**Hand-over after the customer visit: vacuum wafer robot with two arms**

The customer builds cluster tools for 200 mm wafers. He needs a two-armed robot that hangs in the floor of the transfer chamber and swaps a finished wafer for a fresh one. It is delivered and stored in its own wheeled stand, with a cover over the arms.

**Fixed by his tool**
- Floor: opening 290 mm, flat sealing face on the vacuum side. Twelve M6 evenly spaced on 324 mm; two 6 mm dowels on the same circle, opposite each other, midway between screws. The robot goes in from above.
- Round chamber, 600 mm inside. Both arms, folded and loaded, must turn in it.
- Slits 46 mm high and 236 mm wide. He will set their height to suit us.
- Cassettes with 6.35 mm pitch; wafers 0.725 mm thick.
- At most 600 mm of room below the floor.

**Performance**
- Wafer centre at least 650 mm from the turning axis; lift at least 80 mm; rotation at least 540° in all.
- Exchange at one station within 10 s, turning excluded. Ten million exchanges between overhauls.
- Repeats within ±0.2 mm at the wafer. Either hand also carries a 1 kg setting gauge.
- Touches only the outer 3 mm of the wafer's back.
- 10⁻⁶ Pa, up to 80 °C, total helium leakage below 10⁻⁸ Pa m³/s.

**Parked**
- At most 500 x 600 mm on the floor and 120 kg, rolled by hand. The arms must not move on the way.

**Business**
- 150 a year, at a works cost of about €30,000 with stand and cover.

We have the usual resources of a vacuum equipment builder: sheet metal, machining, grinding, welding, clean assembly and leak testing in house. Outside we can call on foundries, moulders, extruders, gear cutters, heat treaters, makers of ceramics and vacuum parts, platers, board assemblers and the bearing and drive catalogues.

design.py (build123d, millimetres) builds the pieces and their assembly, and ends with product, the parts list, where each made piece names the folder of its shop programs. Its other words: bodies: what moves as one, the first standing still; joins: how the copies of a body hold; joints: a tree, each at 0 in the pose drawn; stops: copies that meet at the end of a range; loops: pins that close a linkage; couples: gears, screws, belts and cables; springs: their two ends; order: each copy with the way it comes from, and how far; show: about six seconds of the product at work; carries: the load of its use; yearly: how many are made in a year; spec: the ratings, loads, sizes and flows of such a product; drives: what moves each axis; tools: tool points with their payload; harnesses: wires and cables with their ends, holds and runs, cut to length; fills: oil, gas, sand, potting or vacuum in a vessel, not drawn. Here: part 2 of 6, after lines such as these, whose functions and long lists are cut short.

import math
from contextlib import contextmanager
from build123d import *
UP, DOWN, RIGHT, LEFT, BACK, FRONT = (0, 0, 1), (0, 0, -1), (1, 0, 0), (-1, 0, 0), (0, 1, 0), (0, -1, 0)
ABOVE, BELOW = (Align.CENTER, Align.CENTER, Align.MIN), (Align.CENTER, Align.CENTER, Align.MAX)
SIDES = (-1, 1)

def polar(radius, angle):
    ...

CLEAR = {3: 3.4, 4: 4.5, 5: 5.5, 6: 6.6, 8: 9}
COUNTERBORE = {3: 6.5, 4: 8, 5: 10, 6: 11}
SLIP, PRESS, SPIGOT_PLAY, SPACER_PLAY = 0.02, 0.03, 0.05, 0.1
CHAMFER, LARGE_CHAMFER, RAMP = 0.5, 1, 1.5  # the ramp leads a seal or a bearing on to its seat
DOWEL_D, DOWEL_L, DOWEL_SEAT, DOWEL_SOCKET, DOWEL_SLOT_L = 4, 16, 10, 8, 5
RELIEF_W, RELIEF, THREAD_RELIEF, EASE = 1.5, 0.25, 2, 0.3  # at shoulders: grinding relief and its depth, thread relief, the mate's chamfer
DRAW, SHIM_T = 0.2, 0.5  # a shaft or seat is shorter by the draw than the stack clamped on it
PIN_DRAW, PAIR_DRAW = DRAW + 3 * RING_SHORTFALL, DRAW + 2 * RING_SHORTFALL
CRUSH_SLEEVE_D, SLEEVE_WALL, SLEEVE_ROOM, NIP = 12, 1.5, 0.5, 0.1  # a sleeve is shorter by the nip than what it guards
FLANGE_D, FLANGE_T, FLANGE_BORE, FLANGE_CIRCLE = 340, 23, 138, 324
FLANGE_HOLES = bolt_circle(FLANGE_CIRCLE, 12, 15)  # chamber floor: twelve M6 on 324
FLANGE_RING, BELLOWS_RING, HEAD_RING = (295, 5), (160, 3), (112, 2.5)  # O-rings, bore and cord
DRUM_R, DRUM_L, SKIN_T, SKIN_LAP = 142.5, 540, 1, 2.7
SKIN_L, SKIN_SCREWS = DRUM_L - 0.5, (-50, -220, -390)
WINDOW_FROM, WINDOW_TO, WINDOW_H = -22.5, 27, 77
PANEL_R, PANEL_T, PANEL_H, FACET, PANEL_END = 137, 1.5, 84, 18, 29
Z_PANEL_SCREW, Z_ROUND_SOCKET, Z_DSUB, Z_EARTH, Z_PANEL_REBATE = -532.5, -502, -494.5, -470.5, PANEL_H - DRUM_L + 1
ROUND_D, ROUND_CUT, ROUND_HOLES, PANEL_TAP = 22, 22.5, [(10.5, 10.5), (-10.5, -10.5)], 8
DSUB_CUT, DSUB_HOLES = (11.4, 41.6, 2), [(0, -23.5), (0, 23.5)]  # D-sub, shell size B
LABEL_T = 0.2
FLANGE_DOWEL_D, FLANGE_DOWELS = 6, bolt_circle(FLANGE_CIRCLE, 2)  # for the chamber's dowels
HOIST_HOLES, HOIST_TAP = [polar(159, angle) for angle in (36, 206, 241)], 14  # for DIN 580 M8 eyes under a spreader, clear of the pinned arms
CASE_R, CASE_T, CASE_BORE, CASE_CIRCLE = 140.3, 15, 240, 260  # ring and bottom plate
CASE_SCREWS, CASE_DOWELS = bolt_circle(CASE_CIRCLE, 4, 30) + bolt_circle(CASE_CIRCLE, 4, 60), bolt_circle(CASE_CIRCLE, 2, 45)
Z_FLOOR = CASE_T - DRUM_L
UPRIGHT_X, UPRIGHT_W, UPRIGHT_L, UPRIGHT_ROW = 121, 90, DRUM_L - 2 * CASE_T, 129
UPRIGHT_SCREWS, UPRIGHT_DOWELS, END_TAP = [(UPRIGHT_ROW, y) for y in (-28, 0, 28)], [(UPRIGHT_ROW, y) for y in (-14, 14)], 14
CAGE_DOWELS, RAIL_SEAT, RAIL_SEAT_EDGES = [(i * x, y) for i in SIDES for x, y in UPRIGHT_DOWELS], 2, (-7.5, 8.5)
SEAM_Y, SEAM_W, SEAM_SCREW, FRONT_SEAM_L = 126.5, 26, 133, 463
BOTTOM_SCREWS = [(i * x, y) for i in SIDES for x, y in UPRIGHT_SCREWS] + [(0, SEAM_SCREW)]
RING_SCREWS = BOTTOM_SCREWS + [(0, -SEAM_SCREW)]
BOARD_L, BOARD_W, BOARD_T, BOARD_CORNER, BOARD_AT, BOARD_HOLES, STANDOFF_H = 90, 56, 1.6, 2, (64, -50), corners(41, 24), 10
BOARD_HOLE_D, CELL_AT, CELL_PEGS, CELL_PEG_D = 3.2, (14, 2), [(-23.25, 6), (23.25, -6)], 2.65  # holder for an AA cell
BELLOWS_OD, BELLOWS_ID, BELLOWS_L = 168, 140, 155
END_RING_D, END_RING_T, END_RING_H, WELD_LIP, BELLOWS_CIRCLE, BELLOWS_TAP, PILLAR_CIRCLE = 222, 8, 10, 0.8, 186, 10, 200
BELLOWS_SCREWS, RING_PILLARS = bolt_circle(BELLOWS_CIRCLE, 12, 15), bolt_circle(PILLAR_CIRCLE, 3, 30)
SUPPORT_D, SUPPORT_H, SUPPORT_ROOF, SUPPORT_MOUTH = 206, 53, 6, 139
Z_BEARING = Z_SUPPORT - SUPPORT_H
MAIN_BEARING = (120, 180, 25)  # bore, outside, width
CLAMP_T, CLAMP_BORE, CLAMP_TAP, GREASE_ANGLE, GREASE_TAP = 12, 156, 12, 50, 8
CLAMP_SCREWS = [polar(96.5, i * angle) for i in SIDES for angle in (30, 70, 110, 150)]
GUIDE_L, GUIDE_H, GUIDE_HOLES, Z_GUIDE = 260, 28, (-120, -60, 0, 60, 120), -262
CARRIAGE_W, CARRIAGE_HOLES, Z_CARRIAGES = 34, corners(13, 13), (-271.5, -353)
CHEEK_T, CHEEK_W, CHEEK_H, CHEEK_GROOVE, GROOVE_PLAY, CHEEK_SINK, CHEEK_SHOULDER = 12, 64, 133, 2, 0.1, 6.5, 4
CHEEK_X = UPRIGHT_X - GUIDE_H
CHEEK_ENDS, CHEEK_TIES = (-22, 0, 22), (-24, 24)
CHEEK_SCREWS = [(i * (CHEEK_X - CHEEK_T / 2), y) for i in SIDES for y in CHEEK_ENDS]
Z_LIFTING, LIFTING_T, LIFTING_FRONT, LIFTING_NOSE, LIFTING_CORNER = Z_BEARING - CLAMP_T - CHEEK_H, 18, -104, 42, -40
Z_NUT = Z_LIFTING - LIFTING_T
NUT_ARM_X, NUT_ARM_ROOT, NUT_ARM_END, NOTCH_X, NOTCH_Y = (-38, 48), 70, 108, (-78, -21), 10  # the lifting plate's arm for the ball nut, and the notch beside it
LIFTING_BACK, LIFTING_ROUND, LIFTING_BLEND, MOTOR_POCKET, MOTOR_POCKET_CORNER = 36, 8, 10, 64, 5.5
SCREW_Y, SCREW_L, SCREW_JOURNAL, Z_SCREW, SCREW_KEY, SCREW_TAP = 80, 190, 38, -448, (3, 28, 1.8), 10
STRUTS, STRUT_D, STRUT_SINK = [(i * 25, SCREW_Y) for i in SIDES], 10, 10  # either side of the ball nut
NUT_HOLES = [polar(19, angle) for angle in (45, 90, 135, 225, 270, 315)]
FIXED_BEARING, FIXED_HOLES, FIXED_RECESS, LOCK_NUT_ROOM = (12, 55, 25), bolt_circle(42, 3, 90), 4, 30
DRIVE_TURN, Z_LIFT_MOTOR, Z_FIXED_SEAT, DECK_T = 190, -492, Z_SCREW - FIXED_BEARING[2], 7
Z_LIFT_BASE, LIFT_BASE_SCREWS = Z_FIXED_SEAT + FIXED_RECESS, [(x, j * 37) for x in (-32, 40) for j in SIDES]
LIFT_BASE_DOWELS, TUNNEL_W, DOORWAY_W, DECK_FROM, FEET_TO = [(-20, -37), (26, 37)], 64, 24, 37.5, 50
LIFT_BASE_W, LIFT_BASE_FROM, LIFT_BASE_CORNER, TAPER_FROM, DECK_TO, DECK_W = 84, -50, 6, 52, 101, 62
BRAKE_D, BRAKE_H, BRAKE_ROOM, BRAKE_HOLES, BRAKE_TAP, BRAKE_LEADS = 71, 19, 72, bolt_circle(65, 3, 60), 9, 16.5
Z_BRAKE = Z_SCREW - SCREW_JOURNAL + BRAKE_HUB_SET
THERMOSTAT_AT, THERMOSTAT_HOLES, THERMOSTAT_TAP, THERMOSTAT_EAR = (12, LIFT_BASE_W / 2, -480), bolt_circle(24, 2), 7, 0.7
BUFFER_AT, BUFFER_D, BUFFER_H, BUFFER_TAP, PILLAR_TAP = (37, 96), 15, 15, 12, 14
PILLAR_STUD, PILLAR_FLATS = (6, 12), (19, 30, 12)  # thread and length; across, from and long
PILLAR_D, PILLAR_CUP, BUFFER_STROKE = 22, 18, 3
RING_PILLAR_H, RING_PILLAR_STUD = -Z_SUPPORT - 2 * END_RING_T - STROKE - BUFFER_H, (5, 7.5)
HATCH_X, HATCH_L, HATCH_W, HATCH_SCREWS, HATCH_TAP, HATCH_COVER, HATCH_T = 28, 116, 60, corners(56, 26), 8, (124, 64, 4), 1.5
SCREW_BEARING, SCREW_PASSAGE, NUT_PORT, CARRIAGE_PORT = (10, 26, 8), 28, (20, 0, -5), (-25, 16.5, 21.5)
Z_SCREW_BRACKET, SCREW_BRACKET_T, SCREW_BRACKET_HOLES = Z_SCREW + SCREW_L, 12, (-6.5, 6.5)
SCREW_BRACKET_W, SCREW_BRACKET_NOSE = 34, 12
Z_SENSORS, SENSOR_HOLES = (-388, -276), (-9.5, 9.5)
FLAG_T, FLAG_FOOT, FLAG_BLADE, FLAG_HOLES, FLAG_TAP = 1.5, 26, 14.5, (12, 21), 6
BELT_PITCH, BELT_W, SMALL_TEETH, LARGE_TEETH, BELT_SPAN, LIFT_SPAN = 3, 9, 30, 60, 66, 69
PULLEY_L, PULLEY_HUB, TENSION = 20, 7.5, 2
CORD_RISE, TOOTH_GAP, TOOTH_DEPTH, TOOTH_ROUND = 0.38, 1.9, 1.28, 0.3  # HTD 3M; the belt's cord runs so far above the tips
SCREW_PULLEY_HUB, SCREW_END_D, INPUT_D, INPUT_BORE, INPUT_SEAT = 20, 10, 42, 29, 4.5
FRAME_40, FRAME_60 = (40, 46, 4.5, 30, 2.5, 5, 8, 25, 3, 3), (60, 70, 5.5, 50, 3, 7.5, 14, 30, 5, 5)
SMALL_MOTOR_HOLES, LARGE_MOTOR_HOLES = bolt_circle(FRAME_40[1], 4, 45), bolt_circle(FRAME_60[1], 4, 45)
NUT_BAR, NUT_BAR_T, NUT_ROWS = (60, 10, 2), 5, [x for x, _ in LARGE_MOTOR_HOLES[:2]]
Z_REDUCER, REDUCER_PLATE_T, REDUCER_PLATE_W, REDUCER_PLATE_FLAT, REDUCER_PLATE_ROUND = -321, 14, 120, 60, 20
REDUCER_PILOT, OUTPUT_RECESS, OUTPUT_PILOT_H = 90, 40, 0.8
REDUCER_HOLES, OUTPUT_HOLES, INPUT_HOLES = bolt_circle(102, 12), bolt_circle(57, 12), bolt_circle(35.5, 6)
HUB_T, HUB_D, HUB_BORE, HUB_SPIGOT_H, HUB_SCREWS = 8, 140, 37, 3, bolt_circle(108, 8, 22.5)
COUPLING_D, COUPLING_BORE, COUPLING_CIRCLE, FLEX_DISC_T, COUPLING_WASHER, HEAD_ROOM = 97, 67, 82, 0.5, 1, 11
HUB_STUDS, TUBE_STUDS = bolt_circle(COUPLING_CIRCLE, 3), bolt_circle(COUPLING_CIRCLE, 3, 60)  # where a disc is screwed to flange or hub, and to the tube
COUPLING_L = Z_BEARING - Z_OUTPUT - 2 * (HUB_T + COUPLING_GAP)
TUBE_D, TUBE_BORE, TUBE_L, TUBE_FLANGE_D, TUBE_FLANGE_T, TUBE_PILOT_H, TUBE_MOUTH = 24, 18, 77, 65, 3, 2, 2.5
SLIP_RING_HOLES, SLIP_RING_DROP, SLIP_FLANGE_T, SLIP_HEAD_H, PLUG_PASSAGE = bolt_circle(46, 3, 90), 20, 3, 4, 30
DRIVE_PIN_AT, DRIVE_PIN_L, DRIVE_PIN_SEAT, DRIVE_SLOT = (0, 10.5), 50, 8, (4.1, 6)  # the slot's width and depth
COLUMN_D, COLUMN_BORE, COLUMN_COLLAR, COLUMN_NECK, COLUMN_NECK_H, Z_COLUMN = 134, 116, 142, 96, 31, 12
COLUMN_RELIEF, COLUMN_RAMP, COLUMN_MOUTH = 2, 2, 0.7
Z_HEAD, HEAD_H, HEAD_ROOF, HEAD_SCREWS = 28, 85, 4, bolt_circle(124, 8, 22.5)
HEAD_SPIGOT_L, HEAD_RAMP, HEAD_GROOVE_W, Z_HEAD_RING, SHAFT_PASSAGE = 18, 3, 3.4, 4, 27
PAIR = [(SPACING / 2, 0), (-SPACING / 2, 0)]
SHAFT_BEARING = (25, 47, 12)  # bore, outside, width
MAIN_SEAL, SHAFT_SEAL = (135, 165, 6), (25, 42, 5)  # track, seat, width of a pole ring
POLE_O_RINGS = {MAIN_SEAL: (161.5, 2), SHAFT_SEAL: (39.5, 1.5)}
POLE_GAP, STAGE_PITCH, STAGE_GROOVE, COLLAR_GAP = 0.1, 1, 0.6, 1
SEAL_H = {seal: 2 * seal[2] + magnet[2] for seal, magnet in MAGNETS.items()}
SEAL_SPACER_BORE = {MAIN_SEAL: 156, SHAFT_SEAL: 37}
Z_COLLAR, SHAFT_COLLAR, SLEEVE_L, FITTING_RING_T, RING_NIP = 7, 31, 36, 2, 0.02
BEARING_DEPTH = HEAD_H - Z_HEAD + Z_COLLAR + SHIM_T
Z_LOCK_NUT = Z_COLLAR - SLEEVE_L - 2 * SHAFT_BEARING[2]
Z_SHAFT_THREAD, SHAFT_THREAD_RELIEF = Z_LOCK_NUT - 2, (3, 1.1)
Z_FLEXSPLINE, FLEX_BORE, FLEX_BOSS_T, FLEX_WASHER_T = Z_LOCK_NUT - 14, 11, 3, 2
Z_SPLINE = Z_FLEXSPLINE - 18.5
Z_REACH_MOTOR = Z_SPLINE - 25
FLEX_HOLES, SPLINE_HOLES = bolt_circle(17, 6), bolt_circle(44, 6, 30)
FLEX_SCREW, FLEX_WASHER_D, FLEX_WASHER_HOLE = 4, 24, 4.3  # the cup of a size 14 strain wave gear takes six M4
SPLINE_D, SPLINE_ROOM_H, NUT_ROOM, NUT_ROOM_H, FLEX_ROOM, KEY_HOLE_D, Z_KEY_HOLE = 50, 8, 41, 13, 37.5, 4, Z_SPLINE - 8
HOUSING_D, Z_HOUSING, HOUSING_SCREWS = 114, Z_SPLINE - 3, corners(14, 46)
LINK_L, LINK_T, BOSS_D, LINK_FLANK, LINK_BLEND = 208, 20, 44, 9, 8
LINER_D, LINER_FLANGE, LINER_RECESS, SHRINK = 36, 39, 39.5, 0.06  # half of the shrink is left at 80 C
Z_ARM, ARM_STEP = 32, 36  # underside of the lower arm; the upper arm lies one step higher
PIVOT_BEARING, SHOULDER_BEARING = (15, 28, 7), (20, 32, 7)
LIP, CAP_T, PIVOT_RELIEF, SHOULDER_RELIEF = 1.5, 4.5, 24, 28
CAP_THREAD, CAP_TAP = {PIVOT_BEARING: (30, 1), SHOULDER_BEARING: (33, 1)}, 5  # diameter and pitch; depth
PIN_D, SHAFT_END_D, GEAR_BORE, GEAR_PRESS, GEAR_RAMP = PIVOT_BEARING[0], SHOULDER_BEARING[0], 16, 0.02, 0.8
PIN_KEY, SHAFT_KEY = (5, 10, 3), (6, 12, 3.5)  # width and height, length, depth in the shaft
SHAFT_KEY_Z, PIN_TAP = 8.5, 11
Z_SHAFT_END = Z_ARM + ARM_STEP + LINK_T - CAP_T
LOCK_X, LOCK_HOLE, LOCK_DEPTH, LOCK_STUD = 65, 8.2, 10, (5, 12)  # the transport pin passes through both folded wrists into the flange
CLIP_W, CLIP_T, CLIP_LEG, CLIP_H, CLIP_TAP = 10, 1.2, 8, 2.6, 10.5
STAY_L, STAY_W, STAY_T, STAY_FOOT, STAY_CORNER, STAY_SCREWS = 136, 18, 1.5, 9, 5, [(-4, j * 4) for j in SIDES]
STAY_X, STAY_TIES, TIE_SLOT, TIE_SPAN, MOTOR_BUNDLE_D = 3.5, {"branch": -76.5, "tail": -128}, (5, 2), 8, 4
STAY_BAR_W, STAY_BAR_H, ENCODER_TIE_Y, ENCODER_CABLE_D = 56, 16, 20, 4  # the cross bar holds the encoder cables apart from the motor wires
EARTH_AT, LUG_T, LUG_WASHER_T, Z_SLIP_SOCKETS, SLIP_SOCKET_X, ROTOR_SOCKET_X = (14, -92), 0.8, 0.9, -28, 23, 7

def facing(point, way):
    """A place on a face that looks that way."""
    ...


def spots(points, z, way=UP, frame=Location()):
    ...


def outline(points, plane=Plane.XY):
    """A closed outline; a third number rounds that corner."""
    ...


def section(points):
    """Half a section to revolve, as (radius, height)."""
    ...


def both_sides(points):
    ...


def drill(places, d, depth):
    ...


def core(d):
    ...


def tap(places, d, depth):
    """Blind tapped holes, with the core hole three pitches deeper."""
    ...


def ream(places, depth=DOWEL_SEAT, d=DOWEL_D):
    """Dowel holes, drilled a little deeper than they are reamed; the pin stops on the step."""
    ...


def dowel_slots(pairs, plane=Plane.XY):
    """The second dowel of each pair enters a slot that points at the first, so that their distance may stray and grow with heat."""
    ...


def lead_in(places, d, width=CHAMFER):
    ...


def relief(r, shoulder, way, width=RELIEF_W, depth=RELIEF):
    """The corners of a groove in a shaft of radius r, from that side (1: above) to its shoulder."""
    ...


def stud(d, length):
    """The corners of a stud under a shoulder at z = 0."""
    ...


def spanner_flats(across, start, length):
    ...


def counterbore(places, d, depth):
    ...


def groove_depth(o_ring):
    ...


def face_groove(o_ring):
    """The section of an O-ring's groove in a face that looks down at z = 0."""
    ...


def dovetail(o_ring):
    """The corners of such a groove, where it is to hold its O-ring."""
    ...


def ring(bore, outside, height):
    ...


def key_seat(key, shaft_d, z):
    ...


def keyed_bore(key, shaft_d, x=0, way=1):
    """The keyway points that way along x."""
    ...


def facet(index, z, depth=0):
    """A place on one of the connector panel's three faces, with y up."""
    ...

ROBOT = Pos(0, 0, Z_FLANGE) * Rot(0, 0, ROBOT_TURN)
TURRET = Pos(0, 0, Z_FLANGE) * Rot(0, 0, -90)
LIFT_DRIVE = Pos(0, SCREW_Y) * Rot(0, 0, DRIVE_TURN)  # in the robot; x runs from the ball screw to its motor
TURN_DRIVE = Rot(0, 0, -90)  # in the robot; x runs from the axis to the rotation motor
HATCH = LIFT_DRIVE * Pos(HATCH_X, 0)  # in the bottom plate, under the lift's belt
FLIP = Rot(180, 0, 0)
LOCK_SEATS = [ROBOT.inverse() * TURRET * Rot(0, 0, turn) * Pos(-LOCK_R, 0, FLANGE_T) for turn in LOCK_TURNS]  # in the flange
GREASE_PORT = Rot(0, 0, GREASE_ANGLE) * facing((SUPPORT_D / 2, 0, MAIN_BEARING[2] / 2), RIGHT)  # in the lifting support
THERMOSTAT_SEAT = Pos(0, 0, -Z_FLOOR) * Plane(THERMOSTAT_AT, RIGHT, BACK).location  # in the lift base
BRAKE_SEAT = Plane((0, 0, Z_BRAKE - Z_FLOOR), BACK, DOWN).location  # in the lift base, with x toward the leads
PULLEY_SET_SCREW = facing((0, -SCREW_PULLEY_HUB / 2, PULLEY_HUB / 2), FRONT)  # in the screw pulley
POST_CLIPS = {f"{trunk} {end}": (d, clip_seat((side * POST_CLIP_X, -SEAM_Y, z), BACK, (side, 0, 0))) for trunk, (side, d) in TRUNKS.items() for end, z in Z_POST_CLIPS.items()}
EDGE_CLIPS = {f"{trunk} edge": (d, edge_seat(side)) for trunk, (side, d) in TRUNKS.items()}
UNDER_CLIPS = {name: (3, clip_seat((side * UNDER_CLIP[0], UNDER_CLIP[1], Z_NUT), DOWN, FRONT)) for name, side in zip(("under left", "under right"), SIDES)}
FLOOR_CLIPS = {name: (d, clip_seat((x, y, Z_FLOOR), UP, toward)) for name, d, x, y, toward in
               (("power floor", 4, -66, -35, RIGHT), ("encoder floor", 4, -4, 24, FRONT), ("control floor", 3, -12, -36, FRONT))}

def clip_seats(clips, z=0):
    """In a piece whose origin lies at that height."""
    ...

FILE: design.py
# ---- Flange, case and skin
def make_flange():
    """Its top lies in vacuum, so every hole inside the O-ring is blind."""
    with BuildPart() as flange:
        add(ring(FLANGE_BORE, FLANGE_D, FLANGE_T))
        chamfer(flange.edges().group_by(Axis.Z)[-1], LARGE_CHAMFER)
        revolve(section(dovetail(FLANGE_RING)), Axis.Z, mode=Mode.SUBTRACT)
        counterbore(spots(FLANGE_HOLES, FLANGE_T), 6, FLANGE_T)
        drill(spots(FLANGE_DOWELS, FLANGE_T), FLANGE_DOWEL_D, FLANGE_T)
        tap(spots(HOIST_HOLES, FLANGE_T), 8, HOIST_TAP)
        drill(LOCK_SEATS, LOCK_HOLE, LOCK_DEPTH)
        ream(spots(CASE_DOWELS[::2], 0, DOWN), DOWEL_SOCKET)
        extrude(dowel_slots(CASE_DOWELS), DOWEL_SOCKET, mode=Mode.SUBTRACT)
        tap(spots(BELLOWS_SCREWS, 0, DOWN), 5, BELLOWS_TAP)
        tap(spots(CASE_SCREWS, 0, DOWN), 6, 12)
    return flange.part


def make_case_ring():
    with BuildPart() as case:
        Cylinder(CASE_R, CASE_T, align=BELOW)
        Hole(CASE_BORE / 2)
        drill(spots(CASE_SCREWS, 0), CLEAR[6], CASE_T)
        counterbore(spots(RING_SCREWS, 0), 6, CASE_T)
        drill(spots(CASE_DOWELS + CAGE_DOWELS[::2], 0), DOWEL_D, CASE_T)
        drill(spots(CAGE_DOWELS[1::2], 0), CLEAR[6], CASE_T - DOWEL_SOCKET)  # room for the cutter's shank
        extrude(dowel_slots(CAGE_DOWELS), -CASE_T, mode=Mode.SUBTRACT)
    return case.part


def rim_segment(inside, width, turn):
    """The section of a bar whose back follows the skin."""
    with BuildSketch(Plane.XY.offset(-CASE_T)) as sketch:
        Circle(CASE_R)
        with Locations(Rot(0, 0, turn) * Pos(inside, 0)):
            Rectangle(CASE_R, width, align=(Align.MIN, Align.CENTER), mode=Mode.INTERSECT)
    return sketch.sketch


def bar_ends(points):
    return spots(points, -CASE_T) + spots(points, Z_FLOOR, DOWN)


def make_upright():
    """The rail lies in a shallow seat, whose edge sets it straight."""
    with BuildPart() as upright:
        extrude(rim_segment(UPRIGHT_X - RAIL_SEAT, UPRIGHT_W, 0), -UPRIGHT_L)
        with Locations((UPRIGHT_X, RAIL_SEAT_EDGES[1], 0)):
            Box(RAIL_SEAT, RAIL_SEAT_EDGES[1] - RAIL_SEAT_EDGES[0], DRUM_L, align=Align.MAX, mode=Mode.SUBTRACT)
        tap(bar_ends(UPRIGHT_SCREWS), 6, END_TAP)
        with Locations(*[end * Pos(0, 0, -DOWEL_SEAT - 1.5) for end in bar_ends(UPRIGHT_DOWELS)]):
            Cylinder(DOWEL_D / 2, DOWEL_L, align=ABOVE, mode=Mode.SUBTRACT)
            Cone(0, DOWEL_D / 2, 0.3 * DOWEL_D, align=BELOW, mode=Mode.SUBTRACT)
        tap([facing((UPRIGHT_X, 0, Z_GUIDE + z), LEFT) for z in GUIDE_HOLES], 4, 9)
    return upright.part


def make_front_seam_post():
    """Ends behind the connector panel, and carries the lift's limit sensors."""
    with BuildPart() as post:
        extrude(rim_segment(SEAM_Y, SEAM_W, -90), -FRONT_SEAM_L)
        with Locations((0, PANEL_T - PANEL_R, Z_PANEL_REBATE)):
            Box(SEAM_W, 10, PANEL_H, align=(Align.CENTER, Align.MAX, Align.MAX), mode=Mode.SUBTRACT)
        tap([Pos(0, -SEAM_SCREW, -CASE_T)], 6, END_TAP)
        drill([facing((0, -CASE_R, z), FRONT) for z in SKIN_SCREWS], 3, 15)
        drill([facet(0, Z_EARTH)], 5, 15)
        tap([facing((x, -SEAM_Y, z), BACK) for x in SENSOR_HOLES for z in Z_SENSORS], 3, 8)
        tap(clip_seats(POST_CLIPS), 4, 8)
    return post.part


def make_rear_seam_post():
    with BuildPart() as post:
        extrude(rim_segment(SEAM_Y, SEAM_W, 90), -UPRIGHT_L)
        tap(bar_ends([(0, SEAM_SCREW)]), 6, END_TAP)
        drill([facing((0, CASE_R, z), BACK) for z in SKIN_SCREWS], 3, 15)
        counterbore([facing((x, CASE_R, Z_SCREW_BRACKET + SCREW_BRACKET_T / 2), BACK) for x in SCREW_BRACKET_HOLES], 5, 15)
    return post.part


def panel_line(apothem):
    """The corners of the three facets, from left to right."""
    return [polar(apothem / math.cos(math.radians(abs(angle) - FACET)), angle - 90) for angle in (-PANEL_END, -FACET / 2, FACET / 2, PANEL_END)]


def make_bottom_plate():
    with BuildPart() as plate:
        Cylinder(CASE_R, CASE_T, align=ABOVE)
        with Locations(*[facet(index, CASE_T / 2, PANEL_T) for index in (-1, 0, 1)]):
            Box(100, CASE_T, 10, align=ABOVE, mode=Mode.SUBTRACT)  # flats for the connector panel
        tap([facet(index, Z_PANEL_SCREW + DRUM_L, PANEL_T) for index in (-1, 0, 1)], 3, PANEL_TAP)
        counterbore(spots(BOTTOM_SCREWS, 0, DOWN), 6, CASE_T)
        counterbore(spots(LIFT_BASE_SCREWS, 0, DOWN, LIFT_DRIVE), 5, CASE_T)
        for pairs, frame in ((CAGE_DOWELS, Location()), (LIFT_BASE_DOWELS, LIFT_DRIVE)):
            drill(spots(pairs[::2], CASE_T, frame=frame), DOWEL_D, CASE_T)
            extrude(dowel_slots(pairs, Plane(frame).offset(CASE_T)), -DOWEL_SOCKET, mode=Mode.SUBTRACT)
        tap(spots(BOARD_HOLES, CASE_T, frame=Pos(BOARD_AT)), 3, 8)
        tap([*clip_seats(FLOOR_CLIPS, -DRUM_L), Pos(*EARTH_AT, CASE_T)], 4, CLIP_TAP)
        with BuildSketch(Plane(HATCH)):
            SlotOverall(HATCH_L, HATCH_W)
        extrude(amount=CASE_T, mode=Mode.SUBTRACT)
        tap(spots(HATCH_SCREWS, 0, DOWN, HATCH), 3, HATCH_TAP)
    return plate.part


def make_hatch_cover():
    """Closes the hatch through which the lift's belt is changed"""
    with BuildPart() as cover:
        with BuildSketch():
            RectangleRounded(*HATCH_COVER)
        extrude(amount=HATCH_T)
        drill(spots(HATCH_SCREWS, HATCH_T), CLEAR[3], HATCH_T)
    return cover.part


def make_connector_panel():
    t = PANEL_T
    with BuildPart() as panel:
        a, b, c, d = panel_line(PANEL_R)
        _, e, f, _ = panel_line(PANEL_R - t)
        u, v = polar(t, 90 + FACET)
        extrude(outline([a, (*b, 2 * t), (*c, 2 * t), d, (d[0] + u, d[1] + v), (*f, t), (*e, t), (a[0] - u, a[1] + v)]), PANEL_H)
        drill([facet(index, Z_PANEL_SCREW + DRUM_L) for index in (-1, 0, 1)], CLEAR[3], t)
        drill([facet(0, Z_EARTH + DRUM_L)], CLEAR[5], t)
        for index in (0, 1):
            drill([facet(index, Z_ROUND_SOCKET + DRUM_L)], ROUND_CUT, t)
            drill(spots(ROUND_HOLES, 0, frame=facet(index, Z_ROUND_SOCKET + DRUM_L)), CLEAR[3], t)
        with BuildSketch(Plane(facet(-1, Z_DSUB + DRUM_L))):
            RectangleRounded(*DSUB_CUT)
        extrude(amount=-t, mode=Mode.SUBTRACT)
        drill(spots(DSUB_HOLES, 0, frame=facet(-1, Z_DSUB + DRUM_L)), 3, t)
    return panel.part


def shell_section(radius, thickness, height, start):
    """A strip of wall inside that radius, at an angle from the front."""
    with BuildSketch(Plane.XZ.rotated((0, 0, start - 90))) as sketch:
        with Locations((radius, 0)):
            Rectangle(thickness, height, align=(Align.MAX, Align.MIN))
    return sketch.sketch


def skin(radius, start):
    with BuildPart() as half:
        revolve(shell_section(radius, SKIN_T, SKIN_L, start - SKIN_LAP), Axis.Z, 180 + 2 * SKIN_LAP)
        revolve(shell_section(radius + 1, SKIN_T + 2, WINDOW_H, WINDOW_FROM), Axis.Z, WINDOW_TO - WINDOW_FROM, mode=Mode.SUBTRACT)
        drill([facing((0, j * radius, z + DRUM_L), (0, j, 0)) for j in SIDES for z in SKIN_SCREWS], CLEAR[3], 2 * SKIN_T)
    return half.part


def make_outer_skin():
    return skin(DRUM_R, -180)


def make_inner_skin():
    return skin(DRUM_R - SKIN_T, 0)


def label(angle, height):
    with BuildPart() as foil:
        revolve(shell_section(DRUM_R - SKIN_T + LABEL_T, LABEL_T, height, 0), Axis.Z, angle)
    return foil.part


def make_warning_label():
    return label(30, 31)


def make_rating_plate():
    return label(26.5, 27)


def make_serial_label():
    return label(20, 8)


def make_interface_board():
    """Joins encoders and sensors to the sockets, and holds the encoders' backup cell"""
    with BuildPart() as board:
        with BuildSketch():
            RectangleRounded(BOARD_L, BOARD_W, BOARD_CORNER)
        extrude(amount=BOARD_T)
        drill(spots(BOARD_HOLES, BOARD_T), BOARD_HOLE_D, BOARD_T)
        drill(spots(CELL_PEGS, BOARD_T, frame=Pos(CELL_AT)), CELL_PEG_D, BOARD_T)
    return board.part


# ---- Lift
def make_bellows():
    """Edge-welded diaphragms, drawn as a plain tube"""
    return ring(BELLOWS_ID, BELLOWS_OD, BELLOWS_L)


def make_bellows_ring():
    """The last diaphragm is welded to the edge of a thin lip; two flats pass between the guide rails."""
    with BuildPart() as end:
        add(ring(FLANGE_BORE, END_RING_D, END_RING_T))
        Box(SUPPORT_D, 2 * END_RING_D, END_RING_T, align=ABOVE, mode=Mode.INTERSECT)
        add(ring(BELLOWS_OD - 2 * WELD_LIP, BELLOWS_OD, END_RING_H))
        revolve(face_groove(BELLOWS_RING), Axis.Z, mode=Mode.SUBTRACT)
        drill(spots(BELLOWS_SCREWS, END_RING_T), CLEAR[5], END_RING_T)
        drill(spots(RING_PILLARS, END_RING_T), RING_PILLAR_STUD[0], END_RING_T)
    return end.part


def make_lifting_support():
    """Air presses the main seal against the roof; the main bearing lies under it, in air."""
    with BuildPart() as support:
        with Locations((0, 0, SUPPORT_H)):
            Cylinder(SUPPORT_D / 2, SUPPORT_H - DRAW, align=BELOW)
            Hole(SUPPORT_MOUTH / 2)
        drill([FLIP], MAIN_SEAL[1], SUPPORT_H - SUPPORT_ROOF)
        drill([FLIP], MAIN_BEARING[1], MAIN_BEARING[2])
        levels = support.edges().filter_by(GeomType.CIRCLE).group_by(Axis.Z)
        chamfer([*levels[0], levels[1].sort_by(SortBy.RADIUS)[0]], LARGE_CHAMFER)
        tap(spots(BELLOWS_SCREWS, SUPPORT_H), 5, BELLOWS_TAP)
        tap(spots(CLAMP_SCREWS, DRAW, DOWN), 5, CLAMP_TAP)
        drill([GREASE_PORT], 6, GREASE_TAP)
        drill([GREASE_PORT], core(6), SUPPORT_D - MAIN_BEARING[1])  # to the groove in the bearing's outer ring
    return support.part


def make_bearing_clamp():
    with BuildPart() as clamp:
        Cylinder(SUPPORT_D / 2, CLAMP_T, align=BELOW)
        Hole(CLAMP_BORE / 2)
        counterbore(spots(CLAMP_SCREWS, -CLAMP_T, DOWN) + spots(CHEEK_SCREWS, 0), 5, CLAMP_T)
        drill(spots(STRUTS, 0), 6, CLAMP_T)
    return clamp.part


def make_cheek():
    """Two carriages sit on its outer face, x = 0, with their datum sides against the shoulder. The reducer plate lies in the groove of the
    other face, clear of the carriages' screws, which are torqued last, with the lift on its rails."""
    groove = Z_REDUCER - REDUCER_PLATE_T / 2 - Z_LIFTING
    carriages = [facing((-CHEEK_T, y, z + step - Z_LIFTING), LEFT) for z in Z_CARRIAGES for y, step in CARRIAGE_HOLES]
    ends = [(-CHEEK_T / 2, y) for y in CHEEK_ENDS]
    with BuildPart() as cheek:
        Box(CHEEK_T, CHEEK_W, CHEEK_H, align=(Align.MAX, Align.CENTER, Align.MIN))
        with Locations((0, -CHEEK_W / 2)):
            Box(CHEEK_SHOULDER, (CHEEK_W - CARRIAGE_W) / 2, CHEEK_H, align=Align.MIN)
        with Locations((-CHEEK_T, 0, groove + GROOVE_PLAY / 2)):
            Box(2 * CHEEK_GROOVE, CHEEK_W, REDUCER_PLATE_T + GROOVE_PLAY, mode=Mode.SUBTRACT)
        drill(carriages, CLEAR[4], CHEEK_T)
        drill(carriages, COUNTERBORE[4], CHEEK_SINK)
        counterbore([facing((0, y, groove), RIGHT) for y in CHEEK_TIES], 5, CHEEK_T)
        drill([facing((CHEEK_SHOULDER, CHEEK_TIES[0], groove), RIGHT)], COUNTERBORE[5], CHEEK_SHOULDER)
        tap(spots(ends, CHEEK_H) + spots(ends, 0, DOWN), 5, END_TAP)
    return cheek.part


def make_cheek_shim():
    """Lies on the floor of a cheek's groove; the pair is lapped until the carriages' span is that measured between the rails."""
    with BuildPart() as shim:
        Box(CHEEK_W, REDUCER_PLATE_T - 1, SHIM_T, align=ABOVE)
        drill([Pos(x, 0, SHIM_T) for x in CHEEK_TIES], CLEAR[5], SHIM_T)
    return shim.part


def make_nut_strut():
    """Two of them tie the ball nut's seat to the bearing clamp, so that the air's thrust does not tilt the nut."""
    return ring(STRUT_D - 2 * SLEEVE_WALL, STRUT_D, CHEEK_H)


def make_reducer_plate():
    x, y, flat, r = CHEEK_X - CHEEK_T + CHEEK_GROOVE - SHIM_T, REDUCER_PLATE_W / 2, REDUCER_PLATE_FLAT / 2, REDUCER_PLATE_ROUND
    with BuildPart() as plate:
        extrude(outline(both_sides([(x, CHEEK_W / 2), (flat, y, r), (-flat, y, r), (-x, CHEEK_W / 2)])), -REDUCER_PLATE_T)
        Hole(REDUCER_PILOT / 2)
        lead_in([Location()], REDUCER_PILOT)
        drill(spots(REDUCER_HOLES, 0), 4, REDUCER_PLATE_T)
        tap([facing((i * x, tie, -REDUCER_PLATE_T / 2), (i, 0, 0)) for i in SIDES for tie in CHEEK_TIES], 5, END_TAP)
    return plate.part


def motor_slots(place, width=CLEAR[5]):
    """Spigot and screws of a belt motor slide along x to tension the belt."""
    with BuildSketch(Plane(place)) as sketch:
        SlotCenterToCenter(TENSION, FRAME_60[3] + 0.2)
        with Locations(*LARGE_MOTOR_HOLES):
            SlotCenterToCenter(TENSION, width)
    return sketch.sketch


def make_nut_bar():
    """Takes two screws of a belt motor, so that the belt is tensioned from the motor's side alone."""
    with BuildPart() as bar:
        with BuildSketch():
            RectangleRounded(*NUT_BAR)
        extrude(amount=NUT_BAR_T)
        drill([Pos(x, 0, NUT_BAR_T) for x in NUT_ROWS], 5, NUT_BAR_T)
    return bar.part


def make_lifting_plate():
    """Carries ball nut, rotation motor and slip ring; the notch clears the lift motor and its plugs."""
    x, y, t, r, (left, right) = CHEEK_X, CHEEK_W / 2, LIFTING_T, LIFTING_ROUND, NUT_ARM_X
    with BuildPart() as plate:
        nose = [(-x, LIFTING_CORNER, r), (-LIFTING_NOSE, LIFTING_FRONT, r), (LIFTING_NOSE, LIFTING_FRONT, r), (x, LIFTING_CORNER, r)]
        arm = [(x, LIFTING_BACK, r), (right, NUT_ARM_ROOT, LIFTING_BLEND), (right, NUT_ARM_END, r), (left, NUT_ARM_END, r)]
        notch = [(NOTCH_X[1], NOTCH_Y, LIFTING_BLEND), (NOTCH_X[0], NOTCH_Y, LIFTING_BLEND), (NOTCH_X[0], y, 2), (-x, y)]
        extrude(outline(nose + arm + notch), -t)
        Hole(PLUG_PASSAGE / 2)
        with BuildSketch(Plane(TURN_DRIVE * Pos(BELT_SPAN, 0, -DECK_T))):
            RectangleRounded(MOTOR_POCKET + TENSION, MOTOR_POCKET, MOTOR_POCKET_CORNER)
        extrude(amount=-t, mode=Mode.SUBTRACT)
        extrude(motor_slots(TURN_DRIVE * Pos(BELT_SPAN, 0)), -DECK_T, mode=Mode.SUBTRACT)
        drill([Pos(0, SCREW_Y)], SCREW_PASSAGE, t)
        tap(spots(NUT_HOLES, -t, DOWN, Pos(0, SCREW_Y)), 5, 12)
        tap(spots(SLIP_RING_HOLES, -t, DOWN), 4, 11)
        drill(spots(CHEEK_SCREWS, 0), CLEAR[5], t)
        drill(spots(STRUTS, 0), CLEAR[6], t)
        drill(spots(STRUTS, -t, DOWN), COUNTERBORE[6], STRUT_SINK)
        tap([facing((hole, LIFTING_FRONT, -DECK_T / 2), FRONT) for hole in FLAG_HOLES], 3, FLAG_TAP)
        tap(clip_seats(EDGE_CLIPS | UNDER_CLIPS, Z_LIFTING), 4, CLIP_TAP)
    return plate.part


def make_limit_flag():
    t = FLAG_T
    with BuildPart() as flag:
        extrude(outline([(FLAG_FOOT, 0), (-t / 2, 0, 2 * t), (-t / 2, -FLAG_BLADE), (t / 2, -FLAG_BLADE), (t / 2, -t, t), (FLAG_FOOT, -t)]), -LIFTING_T)
        drill([facing((x, -t, -DECK_T / 2), FRONT) for x in FLAG_HOLES], CLEAR[3], t)
    return flag.part


def make_lift_base():
    """A bridge over the belt: the screw's fixed bearing on the high step, the brake under it, the motor on the low deck."""
    top, deck, half, r = Z_LIFT_BASE - Z_FLOOR, Z_LIFT_MOTOR - Z_FLOOR, LIFT_BASE_W / 2, LIFT_BASE_CORNER
    with BuildPart() as base:
        extrude(outline(both_sides([(LIFT_BASE_FROM, half, r), (TAPER_FROM, half, r), (DECK_TO, DECK_W / 2, r)])), top)
        with Locations((DECK_FROM, 0, deck)):
            Box(DECK_TO, LIFT_BASE_W, top, align=(Align.MIN, Align.CENTER, Align.MIN), mode=Mode.SUBTRACT)
        Box(2 * DECK_TO, TUNNEL_W, deck - DECK_T, align=ABOVE, mode=Mode.SUBTRACT)
        Box(DOORWAY_W, LIFT_BASE_W, deck - DECK_T, align=ABOVE, mode=Mode.SUBTRACT)  # for the brake's leads
        with Locations((FEET_TO, 0)):
            Box(DECK_TO, LIFT_BASE_W, deck - DECK_T, align=(Align.MIN, Align.CENTER, Align.MIN), mode=Mode.SUBTRACT)
        drill([Pos(0, 0, top)], FIXED_BEARING[1], FIXED_RECESS)
        lead_in([Pos(0, 0, top)], FIXED_BEARING[1])
        drill([Pos(0, 0, top)], LOCK_NUT_ROOM, top)
        drill([FLIP], BRAKE_ROOM, Z_BRAKE - Z_FLOOR)
        ream(spots(LIFT_BASE_DOWELS, 0, DOWN))
        extrude(motor_slots(Pos(LIFT_SPAN, 0, deck), CLEAR[6]), -DECK_T, mode=Mode.SUBTRACT)
        drill(spots(FIXED_HOLES, top - FIXED_RECESS), 6, Z_FIXED_SEAT - Z_BRAKE)
        drill(spots(BRAKE_HOLES, 0, frame=BRAKE_SEAT), 3, BRAKE_TAP)
        drill(spots(BRAKE_HOLES, -BRAKE_TAP, frame=BRAKE_SEAT), CLEAR[3], top)  # for the tap, from above
        tap(spots([BUFFER_AT], top, frame=LIFT_DRIVE.inverse()), PILLAR_STUD[0], PILLAR_TAP)
        tap(spots(LIFT_BASE_SCREWS, 0, DOWN), 5, 13)
        tap(spots(THERMOSTAT_HOLES, 0, frame=THERMOSTAT_SEAT), 3, THERMOSTAT_TAP)
    return base.part


def buffer_pillar(floor, foot_stud):
    """The buffer stands at that height in a cup, whose rim takes the load once the rubber has given its stroke."""
    r, foot, rim = PILLAR_D / 2, BUFFER_D / 2, floor + BUFFER_H - BUFFER_STROKE
    with BuildPart() as pillar:
        revolve(section([*stud(*foot_stud), (foot, 0), (r, r - foot), (r, rim), (0, rim)]), Axis.Z)
        drill([Pos(0, 0, rim)], PILLAR_CUP, rim - floor)
        spanner_flats(*PILLAR_FLATS)
        tap([Pos(0, 0, floor)], 4, BUFFER_TAP)
    return pillar.part


def make_stop_pillar():
    """The lower stop, under the lifting plate."""
    return buffer_pillar(Z_NUT - BUFFER_H - Z_LIFT_BASE, PILLAR_STUD)


def make_ring_pillar():
    """The upper stop: three on each bellows ring lead the thrust of air and drive straight into the flange."""
    return buffer_pillar(RING_PILLAR_H, RING_PILLAR_STUD)


def make_screw_bracket():
    """Steadies the top of the ball screw, whose bearing floats in an H7 bore as the screw grows warm."""
    back, half, t = SEAM_Y - SCREW_Y, SCREW_BRACKET_W / 2, SCREW_BRACKET_T
    with BuildPart() as bracket:
        extrude(outline([(i * half, -half, SCREW_BRACKET_NOSE) for i in SIDES] + [(half, back, 3), (-half, back, 3)]), t)
        Hole(SCREW_BEARING[1] / 2)
        lead_in([FLIP], SCREW_BEARING[1])
        tap([facing((x, back, t / 2), BACK) for x in SCREW_BRACKET_HOLES], 5, END_TAP)
    return bracket.part


def pitch_radius(teeth):
    return teeth * BELT_PITCH / (2 * math.pi)


def tooth_radii(teeth):
    """Of the tips, and of the centres of the round grooves."""
    tips = pitch_radius(teeth) - CORD_RISE
    return tips, tips - TOOTH_DEPTH + TOOTH_GAP / 2


def pulley_teeth(teeth):
    tips, grooves = tooth_radii(teeth)
    with BuildSketch(Plane.XY.offset(PULLEY_HUB)) as sketch:
        Circle(tips)
        with PolarLocations(grooves, teeth):
            Circle(TOOTH_GAP / 2, mode=Mode.SUBTRACT)
        fillet(sketch.vertices(), TOOTH_ROUND)
    return sketch.sketch


def make_screw_pulley():
    """Keyed on the end of the ball screw, in an H7 bore; an end washer clamps it against the brake's hub, and a set screw holds it as well."""
    with BuildPart() as pulley:
        extrude(pulley_teeth(LARGE_TEETH), PULLEY_L - PULLEY_HUB)
        Cylinder(SCREW_PULLEY_HUB / 2, PULLEY_HUB, align=ABOVE)
        extrude(keyed_bore(SCREW_KEY, SCREW_END_D), PULLEY_L, mode=Mode.SUBTRACT)
        lead_in([FLIP], SCREW_END_D, EASE)
        drill([PULLEY_SET_SCREW], 4, SCREW_PULLEY_HUB / 2)
    return pulley.part


# ---- Turret
def make_reducer_pulley():
    """Its recess centres on the hollow input shaft of the rotation reducer."""
    with BuildPart() as pulley:
        extrude(pulley_teeth(LARGE_TEETH), PULLEY_L - PULLEY_HUB)
        Hole(INPUT_BORE / 2)
        drill([Pos(0, 0, PULLEY_L)], INPUT_D, INPUT_SEAT)
        lead_in([Pos(0, 0, PULLEY_L)], INPUT_D)
        drill(spots(INPUT_HOLES, PULLEY_L), CLEAR[3], PULLEY_L)
    return pulley.part


def seal_track(seal, roof):
    """The corners of a shaft inside its seal, from above: a row of teeth for each pole ring; the last groove runs on to the collar."""
    r, root, half = seal[0] / 2, seal[0] / 2 - STAGE_GROOVE, STAGE_GROOVE / 2
    grooves = [top - k * STAGE_PITCH for top in pole_tops(seal, roof) for k in range(seal[2] // STAGE_PITCH + 1)]
    track = [corner for z in grooves for corner in ((r, z + half), (root, z + half), (root, z - half), (r, z - half))]
    return track[:-2] + [(root, collar_top(seal, roof))]


def pole_tops(seal, roof):
    return roof, roof - SEAL_H[seal] + seal[2]


def collar_top(seal, roof):
    return roof - SEAL_H[seal] - COLLAR_GAP

def make_column():
    """Vacuum outside, the reach motors in air inside. From below: bearing seat, collar, and the seal's toothed track, which carries its flux."""
    top, roof, track = Z_COLUMN - Z_BEARING, SUPPORT_H - SUPPORT_ROOF, MAIN_SEAL[0] / 2
    seat, shoulder, collar = MAIN_BEARING[0] / 2, MAIN_BEARING[2], COLUMN_COLLAR / 2
    bore, neck, r = COLUMN_BORE / 2, COLUMN_NECK / 2, COLUMN_D / 2
    with BuildPart() as column:
        foot = [(seat - CHAMFER, DRAW), (seat, RAMP), *relief(seat, shoulder, -1, COLUMN_RELIEF), (collar, shoulder), (collar, collar_top(MAIN_SEAL, roof))]
        outside = [*seal_track(MAIN_SEAL, roof)[::-1], (track, SUPPORT_H - COLUMN_RAMP), (r, SUPPORT_H), (r, top)]
        inside = [(bore + COLUMN_MOUTH, top), (bore, top - COLUMN_RAMP), (bore, COLUMN_NECK_H), (neck, COLUMN_NECK_H), (neck, DRAW + EASE), (neck + EASE, DRAW)]
        revolve(section(foot + outside + inside), Axis.Z)
        tap(spots(HEAD_SCREWS, top), 4, 10)
        tap(spots(HUB_SCREWS, DRAW, DOWN), 5, 10)
    return column.part


def make_head():
    """Closes the column; each bore takes a seal, a shim that keeps the seal's spacer in, the two bearings of a reach shaft and their fitting ring."""
    r, spigot, skirt, seat = COLUMN_D / 2, (COLUMN_BORE - SPIGOT_PLAY) / 2, HOUSING_D / 2, Z_COLUMN - Z_HEAD
    root, (low, high) = COLUMN_BORE / 2 - groove_depth(HEAD_RING), (Z_HEAD_RING - Z_HEAD + i * HEAD_GROOVE_W / 2 for i in SIDES)
    with BuildPart() as head:
        revolve(section([(0, 0), (r - CHAMFER, 0), (r, -CHAMFER), (r, seat), (spigot, seat), (spigot, high), (root, high), (root, low), (spigot, low),
                         (spigot, seat - HEAD_SPIGOT_L), (skirt, seat - HEAD_SPIGOT_L - HEAD_RAMP), (skirt, -HEAD_H), (0, -HEAD_H)]), Axis.Z)
        mouths = spots(PAIR, -HEAD_H, DOWN)
        drill(mouths, SHAFT_BEARING[1], BEARING_DEPTH)
        drill(mouths, SHAFT_SEAL[1], HEAD_H - HEAD_ROOF)
        drill(mouths, SHAFT_PASSAGE, HEAD_H)
        lead_in(mouths, SHAFT_BEARING[1])
        lead_in(spots(PAIR, BEARING_DEPTH - HEAD_H, DOWN), SHAFT_SEAL[1])
        counterbore(spots(HEAD_SCREWS, 0), 4, -seat)
        tap(spots(HOUSING_SCREWS, -HEAD_H, DOWN), 5, END_TAP)
    return head.part


def reach_shaft(level):
    """Clamped in the drive link of the arm on that level; the other arm's follower link turns on it. Heights as in the robot."""
    end, track, collar, pilot = (d / 2 for d in (SHAFT_END_D - SLIP, SHAFT_SEAL[0], SHAFT_COLLAR, FLEX_BORE - SLIP))
    top, shoulder, roof, foot, tip = Z_SHAFT_END - PAIR_DRAW, Z_ARM + LIP, Z_HEAD - HEAD_ROOF, Z_FLEXSPLINE, Z_FLEXSPLINE - FLEX_BOSS_T + DRAW
    with BuildPart() as shaft:
        link_seat = [(0, top), (end - CHAMFER, top), (end, top - CHAMFER), *relief(end, shoulder, 1)]
        teeth = [(track - CHAMFER, shoulder), (track, shoulder - RAMP), *seal_track(SHAFT_SEAL, roof), (collar, collar_top(SHAFT_SEAL, roof))]
        journal = [(collar, Z_COLLAR), *relief(track, Z_COLLAR, -1)[::-1], *relief(track, Z_SHAFT_THREAD, 1, *SHAFT_THREAD_RELIEF)]
        nut_thread = [(track, Z_SHAFT_THREAD), (track, foot + LARGE_CHAMFER), (track - LARGE_CHAMFER, foot)]
        spigot = [*relief(pilot, foot, -1, 1)[::-1], (pilot, tip + EASE), (pilot - EASE, tip), (0, tip)]
        revolve(section(link_seat + teeth + journal + nut_thread + spigot), Axis.Z)
        extrude(key_seat(SHAFT_KEY, SHAFT_END_D, Z_ARM + level * ARM_STEP + SHAFT_KEY_Z), 5, mode=Mode.SUBTRACT)
        tap([Pos(0, 0, top)], 6, END_TAP)
        tap(spots(FLEX_HOLES, foot, DOWN), FLEX_SCREW, 7)
    return shaft.part


def make_lower_reach_shaft():
    return reach_shaft(0)


def make_upper_reach_shaft():
    return reach_shaft(1)


def pole_ring(seal):
    """Slides into the seal's seat, where an O-ring seals it; its bore stands clear of the shaft's teeth."""
    (track, seat, width), o_ring = seal, POLE_O_RINGS[seal]
    groove = round(1.35 * o_ring[1], 1)
    with BuildPart() as pole:
        add(ring(track + 2 * POLE_GAP, seat - SLIP, width))
        with Locations((0, 0, (width - groove) / 2)):
            add(ring(seat - 2 * groove_depth(o_ring), seat, groove), mode=Mode.SUBTRACT)
    return pole.part


def make_main_pole_ring():
    return pole_ring(MAIN_SEAL)


def make_shaft_pole_ring():
    return pole_ring(SHAFT_SEAL)


def seal_spacer(seal, room):
    """Keeps the seal under its roof while the chamber is vented, and its flux out of the bearing."""
    return ring(SEAL_SPACER_BORE[seal], seal[1] - SPACER_PLAY, room - SEAL_H[seal] - SPACER_PLAY)


def make_main_seal_spacer():
    return seal_spacer(MAIN_SEAL, SUPPORT_H - SUPPORT_ROOF - MAIN_BEARING[2])


def make_shaft_seal_spacer():
    return seal_spacer(SHAFT_SEAL, HEAD_H - HEAD_ROOF - BEARING_DEPTH)


def make_inner_sleeve():
    return ring(SHAFT_BEARING[0] + SPACER_PLAY, SHAFT_COLLAR, SLEEVE_L)


def make_outer_sleeve():
    return ring(NUT_ROOM, SHAFT_BEARING[1] - SPACER_PLAY, SLEEVE_L)


def make_fitting_ring():
    """Ground to the room that the two outer rings and their sleeve leave in the head, plus the nip; drawn for rings of full width."""
    return ring(NUT_ROOM, SHAFT_BEARING[1] - SPACER_PLAY, FITTING_RING_T + RING_NIP)


def make_flexspline_washer():
    with BuildPart() as washer:
        add(ring(FLEX_BORE, FLEX_WASHER_D, FLEX_WASHER_T))
        drill(spots(FLEX_HOLES, FLEX_WASHER_T), FLEX_WASHER_HOLE, FLEX_WASHER_T)
    return washer.part


def make_reducer_housing():
    """Its two spigots centre in the head and press on the fitting rings; the circular splines sit in its underside."""
    top = Z_HEAD - HEAD_H - Z_HOUSING
    spigot = Z_LOCK_NUT - FITTING_RING_T - Z_HOUSING
    with BuildPart() as housing:
        Cylinder(HOUSING_D / 2, top, align=ABOVE)
        with Locations(*PAIR):
            Cylinder((SHAFT_BEARING[1] - SPIGOT_PLAY) / 2, spigot, align=ABOVE)
        drill(spots(PAIR, spigot), NUT_ROOM, NUT_ROOM_H)
        drill(spots(PAIR, spigot), FLEX_ROOM, spigot)
        drill(spots(PAIR, 0, DOWN), SPLINE_D, Z_SPLINE - Z_HOUSING)
        for centre in PAIR:
            tap(spots(SPLINE_HOLES, Z_SPLINE - Z_HOUSING, DOWN, Pos(centre)), 3, 8)
        drill(spots(HOUSING_SCREWS, top), CLEAR[5], top)
    return housing.part


def make_motor_plate():
    """Centres on both circular splines."""
    top = Z_HOUSING - Z_REACH_MOTOR
    with BuildPart() as plate:
        Cylinder(HOUSING_D / 2, top, align=ABOVE)
        drill(spots(PAIR, top), SPLINE_D, SPLINE_ROOM_H)
        drill(spots(PAIR, top), FRAME_40[3], top)
        for centre in PAIR:
            drill(spots(SMALL_MOTOR_HOLES, 0, DOWN, Pos(centre)), 4, 9)
            drill(spots(SMALL_MOTOR_HOLES, 0, DOWN, Pos(centre)), core(4), top - SPLINE_ROOM_H)
        drill([facing((i * HOUSING_D / 2, 0, Z_KEY_HOLE - Z_REACH_MOTOR), (i, 0, 0)) for i in SIDES], KEY_HOLE_D, 5)  # to reach the set screws
        drill(spots(HOUSING_SCREWS, top), CLEAR[5], top)
        tap(spots(STAY_SCREWS, 0, DOWN), 3, 10)
    return plate.part


def coupling_holes(tapped, cleared, top):
    """A disc is screwed to three tapped holes; the heads of its other three screws stand free in the holes between."""
    drill(spots(tapped, top), 5, top)
    drill(spots(cleared, top), HEAD_ROOM, top)


def make_drive_flange():
    """The foot of the disc coupling; its pilot centres in the recess of the reducer's output."""
    bore, pilot, r = HUB_BORE / 2, (OUTPUT_RECESS - SLIP) / 2, COUPLING_D / 2
    with BuildPart() as flange:
        revolve(section([(bore, -OUTPUT_PILOT_H), (pilot, -OUTPUT_PILOT_H), (pilot, 0), (r, 0), (r, HUB_T), (bore + EASE, HUB_T), (bore, HUB_T - EASE)]), Axis.Z)
        drill(spots(OUTPUT_HOLES, HUB_T, frame=TURRET.inverse() * ROBOT), CLEAR[4], HUB_T)
        coupling_holes(HUB_STUDS, TUBE_STUDS, HUB_T)
    return flange.part


def make_coupling_disc():
    """Stiff in torsion; two of them take up the offset, tilt and height error between the reducer's bearing and the main bearing."""
    with BuildPart() as disc:
        add(ring(COUPLING_BORE, COUPLING_D, FLEX_DISC_T))
        drill(spots(HUB_STUDS + TUBE_STUDS, FLEX_DISC_T), CLEAR[5], FLEX_DISC_T)
    return disc.part


def make_coupling_tube():
    with BuildPart() as tube:
        add(ring(COUPLING_BORE, COUPLING_D, COUPLING_L))
        tap(spots(TUBE_STUDS, COUPLING_L) + spots(TUBE_STUDS, 0, DOWN), 5, 10)
        drill(spots(HUB_STUDS, COUPLING_L), HEAD_ROOM, COUPLING_L)
    return tube.part


def make_drive_hub():
    """The head of the disc coupling: it centres in the column, and clamps the main bearing's inner ring."""
    bore, r, spigot, tip = COUPLING_BORE / 2, HUB_D / 2, (COLUMN_NECK - SPIGOT_PLAY) / 2, HUB_T + HUB_SPIGOT_H
    with BuildPart() as hub:
        revolve(section([(bore, 0), (r, 0), (r, HUB_T), (spigot, HUB_T), (spigot, tip - CHAMFER), (spigot - CHAMFER, tip), (bore, tip)]), Axis.Z)
        drill(spots(HUB_SCREWS, HUB_T), CLEAR[5], HUB_T)
        coupling_holes(HUB_STUDS, TUBE_STUDS, tip)
    return hub.part


def make_cable_tube():
    """Lines the reducer's spinning bore. The slot in its end turns the slip ring by a pin, and leaves it free to lie off centre; with the slip ring off, the belt passes under it."""
    bore, r, pilot, rim = TUBE_BORE / 2, TUBE_D / 2, (HUB_BORE - SPIGOT_PLAY) / 2, TUBE_FLANGE_D / 2
    with BuildPart() as tube:
        revolve(section([(bore, -TUBE_L), (r - LARGE_CHAMFER, -TUBE_L), (r, LARGE_CHAMFER - TUBE_L), (r, -TUBE_PILOT_H), (pilot, -TUBE_PILOT_H), (pilot, 0),
                         (rim, 0), (rim, TUBE_FLANGE_T), (bore, TUBE_FLANGE_T, TUBE_MOUTH)]), Axis.Z)
        drill(spots(OUTPUT_HOLES, TUBE_FLANGE_T), CLEAR[4], TUBE_FLANGE_T)
        with Locations((0, 0, -TUBE_L)):
            Box(DRIVE_SLOT[0], TUBE_D, DRIVE_SLOT[1], align=ABOVE, mode=Mode.SUBTRACT)
    return tube.part


def make_cable_stay():
    """Hangs from the motor plate, between the reach motors; ties hold the motor wires to its stem, and the encoder cables to its cross bar."""
    t, x = STAY_T, STAY_X
    ties = [(0, z) for z in STAY_TIES.values()] + [(j * ENCODER_TIE_Y, STAY_TIES["tail"]) for j in SIDES]
    with BuildPart() as stay:
        angle = [(-STAY_FOOT, 0), (x + t, 0, 2 * t), (x + t, -STAY_L), (x, -STAY_L), (x, -t, t), (-STAY_FOOT, -t)]
        extrude(outline(angle, Plane.XZ), STAY_W / 2, both=True)
        with BuildSketch(Plane.YZ.offset(x)):
            with Locations((0, STAY_BAR_H / 2 - STAY_L)):
                RectangleRounded(STAY_BAR_W, STAY_BAR_H, STAY_CORNER)
        extrude(amount=t)
        with BuildSketch(Plane.YZ.offset(x)):
            with Locations(*[(y + j * TIE_SPAN / 2, z) for j in SIDES for y, z in ties]):
                SlotOverall(*TIE_SLOT, rotation=90)
        extrude(amount=t, mode=Mode.SUBTRACT)
        drill(spots(STAY_SCREWS, 0), CLEAR[3], t)
    return stay.part


# ---- Arms
def link_blank(side):
    """The bar is solid, as the hand's load twists it. It lies off centre, away from its partner, so that the two pass at full reach."""
    r, flank = BOSS_D / 2, side * LINK_FLANK
    with BuildPart() as link:
        with BuildSketch() as plan:
            with Locations((0, 0), (LINK_L, 0)):
                Circle(r)
            with Locations((LINK_L / 2, (flank - side * r) / 2)):
                Rectangle(LINK_L, r + LINK_FLANK)
            fillet(plan.vertices().filter_by_position(Axis.Y, flank - 0.1, flank + 0.1), LINK_BLEND)
        extrude(amount=LINK_T)
    return link.part


def liner(bearing, opening):
    """Shrunk into a link, and of a steel that grows with heat as the bearings do. Two bearings go into its bore, down to a lip;
    a threaded cap clamps their outer rings, and is locked with vacuum epoxy."""
    (d, pitch), r, flange, mouth = CAP_THREAD[bearing], (LINER_D + SHRINK) / 2, LINER_FLANGE / 2, Pos(0, 0, LINK_T)
    run_out = CAP_TAP + 2 * pitch
    with BuildPart() as sleeve:
        revolve(section([(0, 0), (flange, 0), (flange, LIP), *relief(r, LIP, 1)[::-1], (r, LINK_T - RAMP), (r - EASE, LINK_T), (0, LINK_T)]), Axis.Z)
        drill([mouth], opening, LINK_T)
        drill([mouth], bearing[1], LINK_T - LIP)
        drill([mouth], d, CAP_TAP)
        if d - pitch > bearing[1]:
            drill([mouth], d - pitch, run_out)
            lead_in([mouth * Pos(0, 0, -run_out)], bearing[1])
    return sleeve.part


def make_pivot_liner():
    return liner(PIVOT_BEARING, PIVOT_RELIEF)


def make_shoulder_liner():
    return liner(SHOULDER_BEARING, SHOULDER_RELIEF)


def liner_seat(face):
    """An H6 bore; the liner's flange lies sunk in that face, and takes the weight."""
    drill([face], LINER_D, LINK_T)
    drill([face], LINER_RECESS, LIP)
    lead_in([face * Pos(0, 0, -LIP)], LINER_D, EASE)


def toward_bar(x):
    return -1 if x else 1
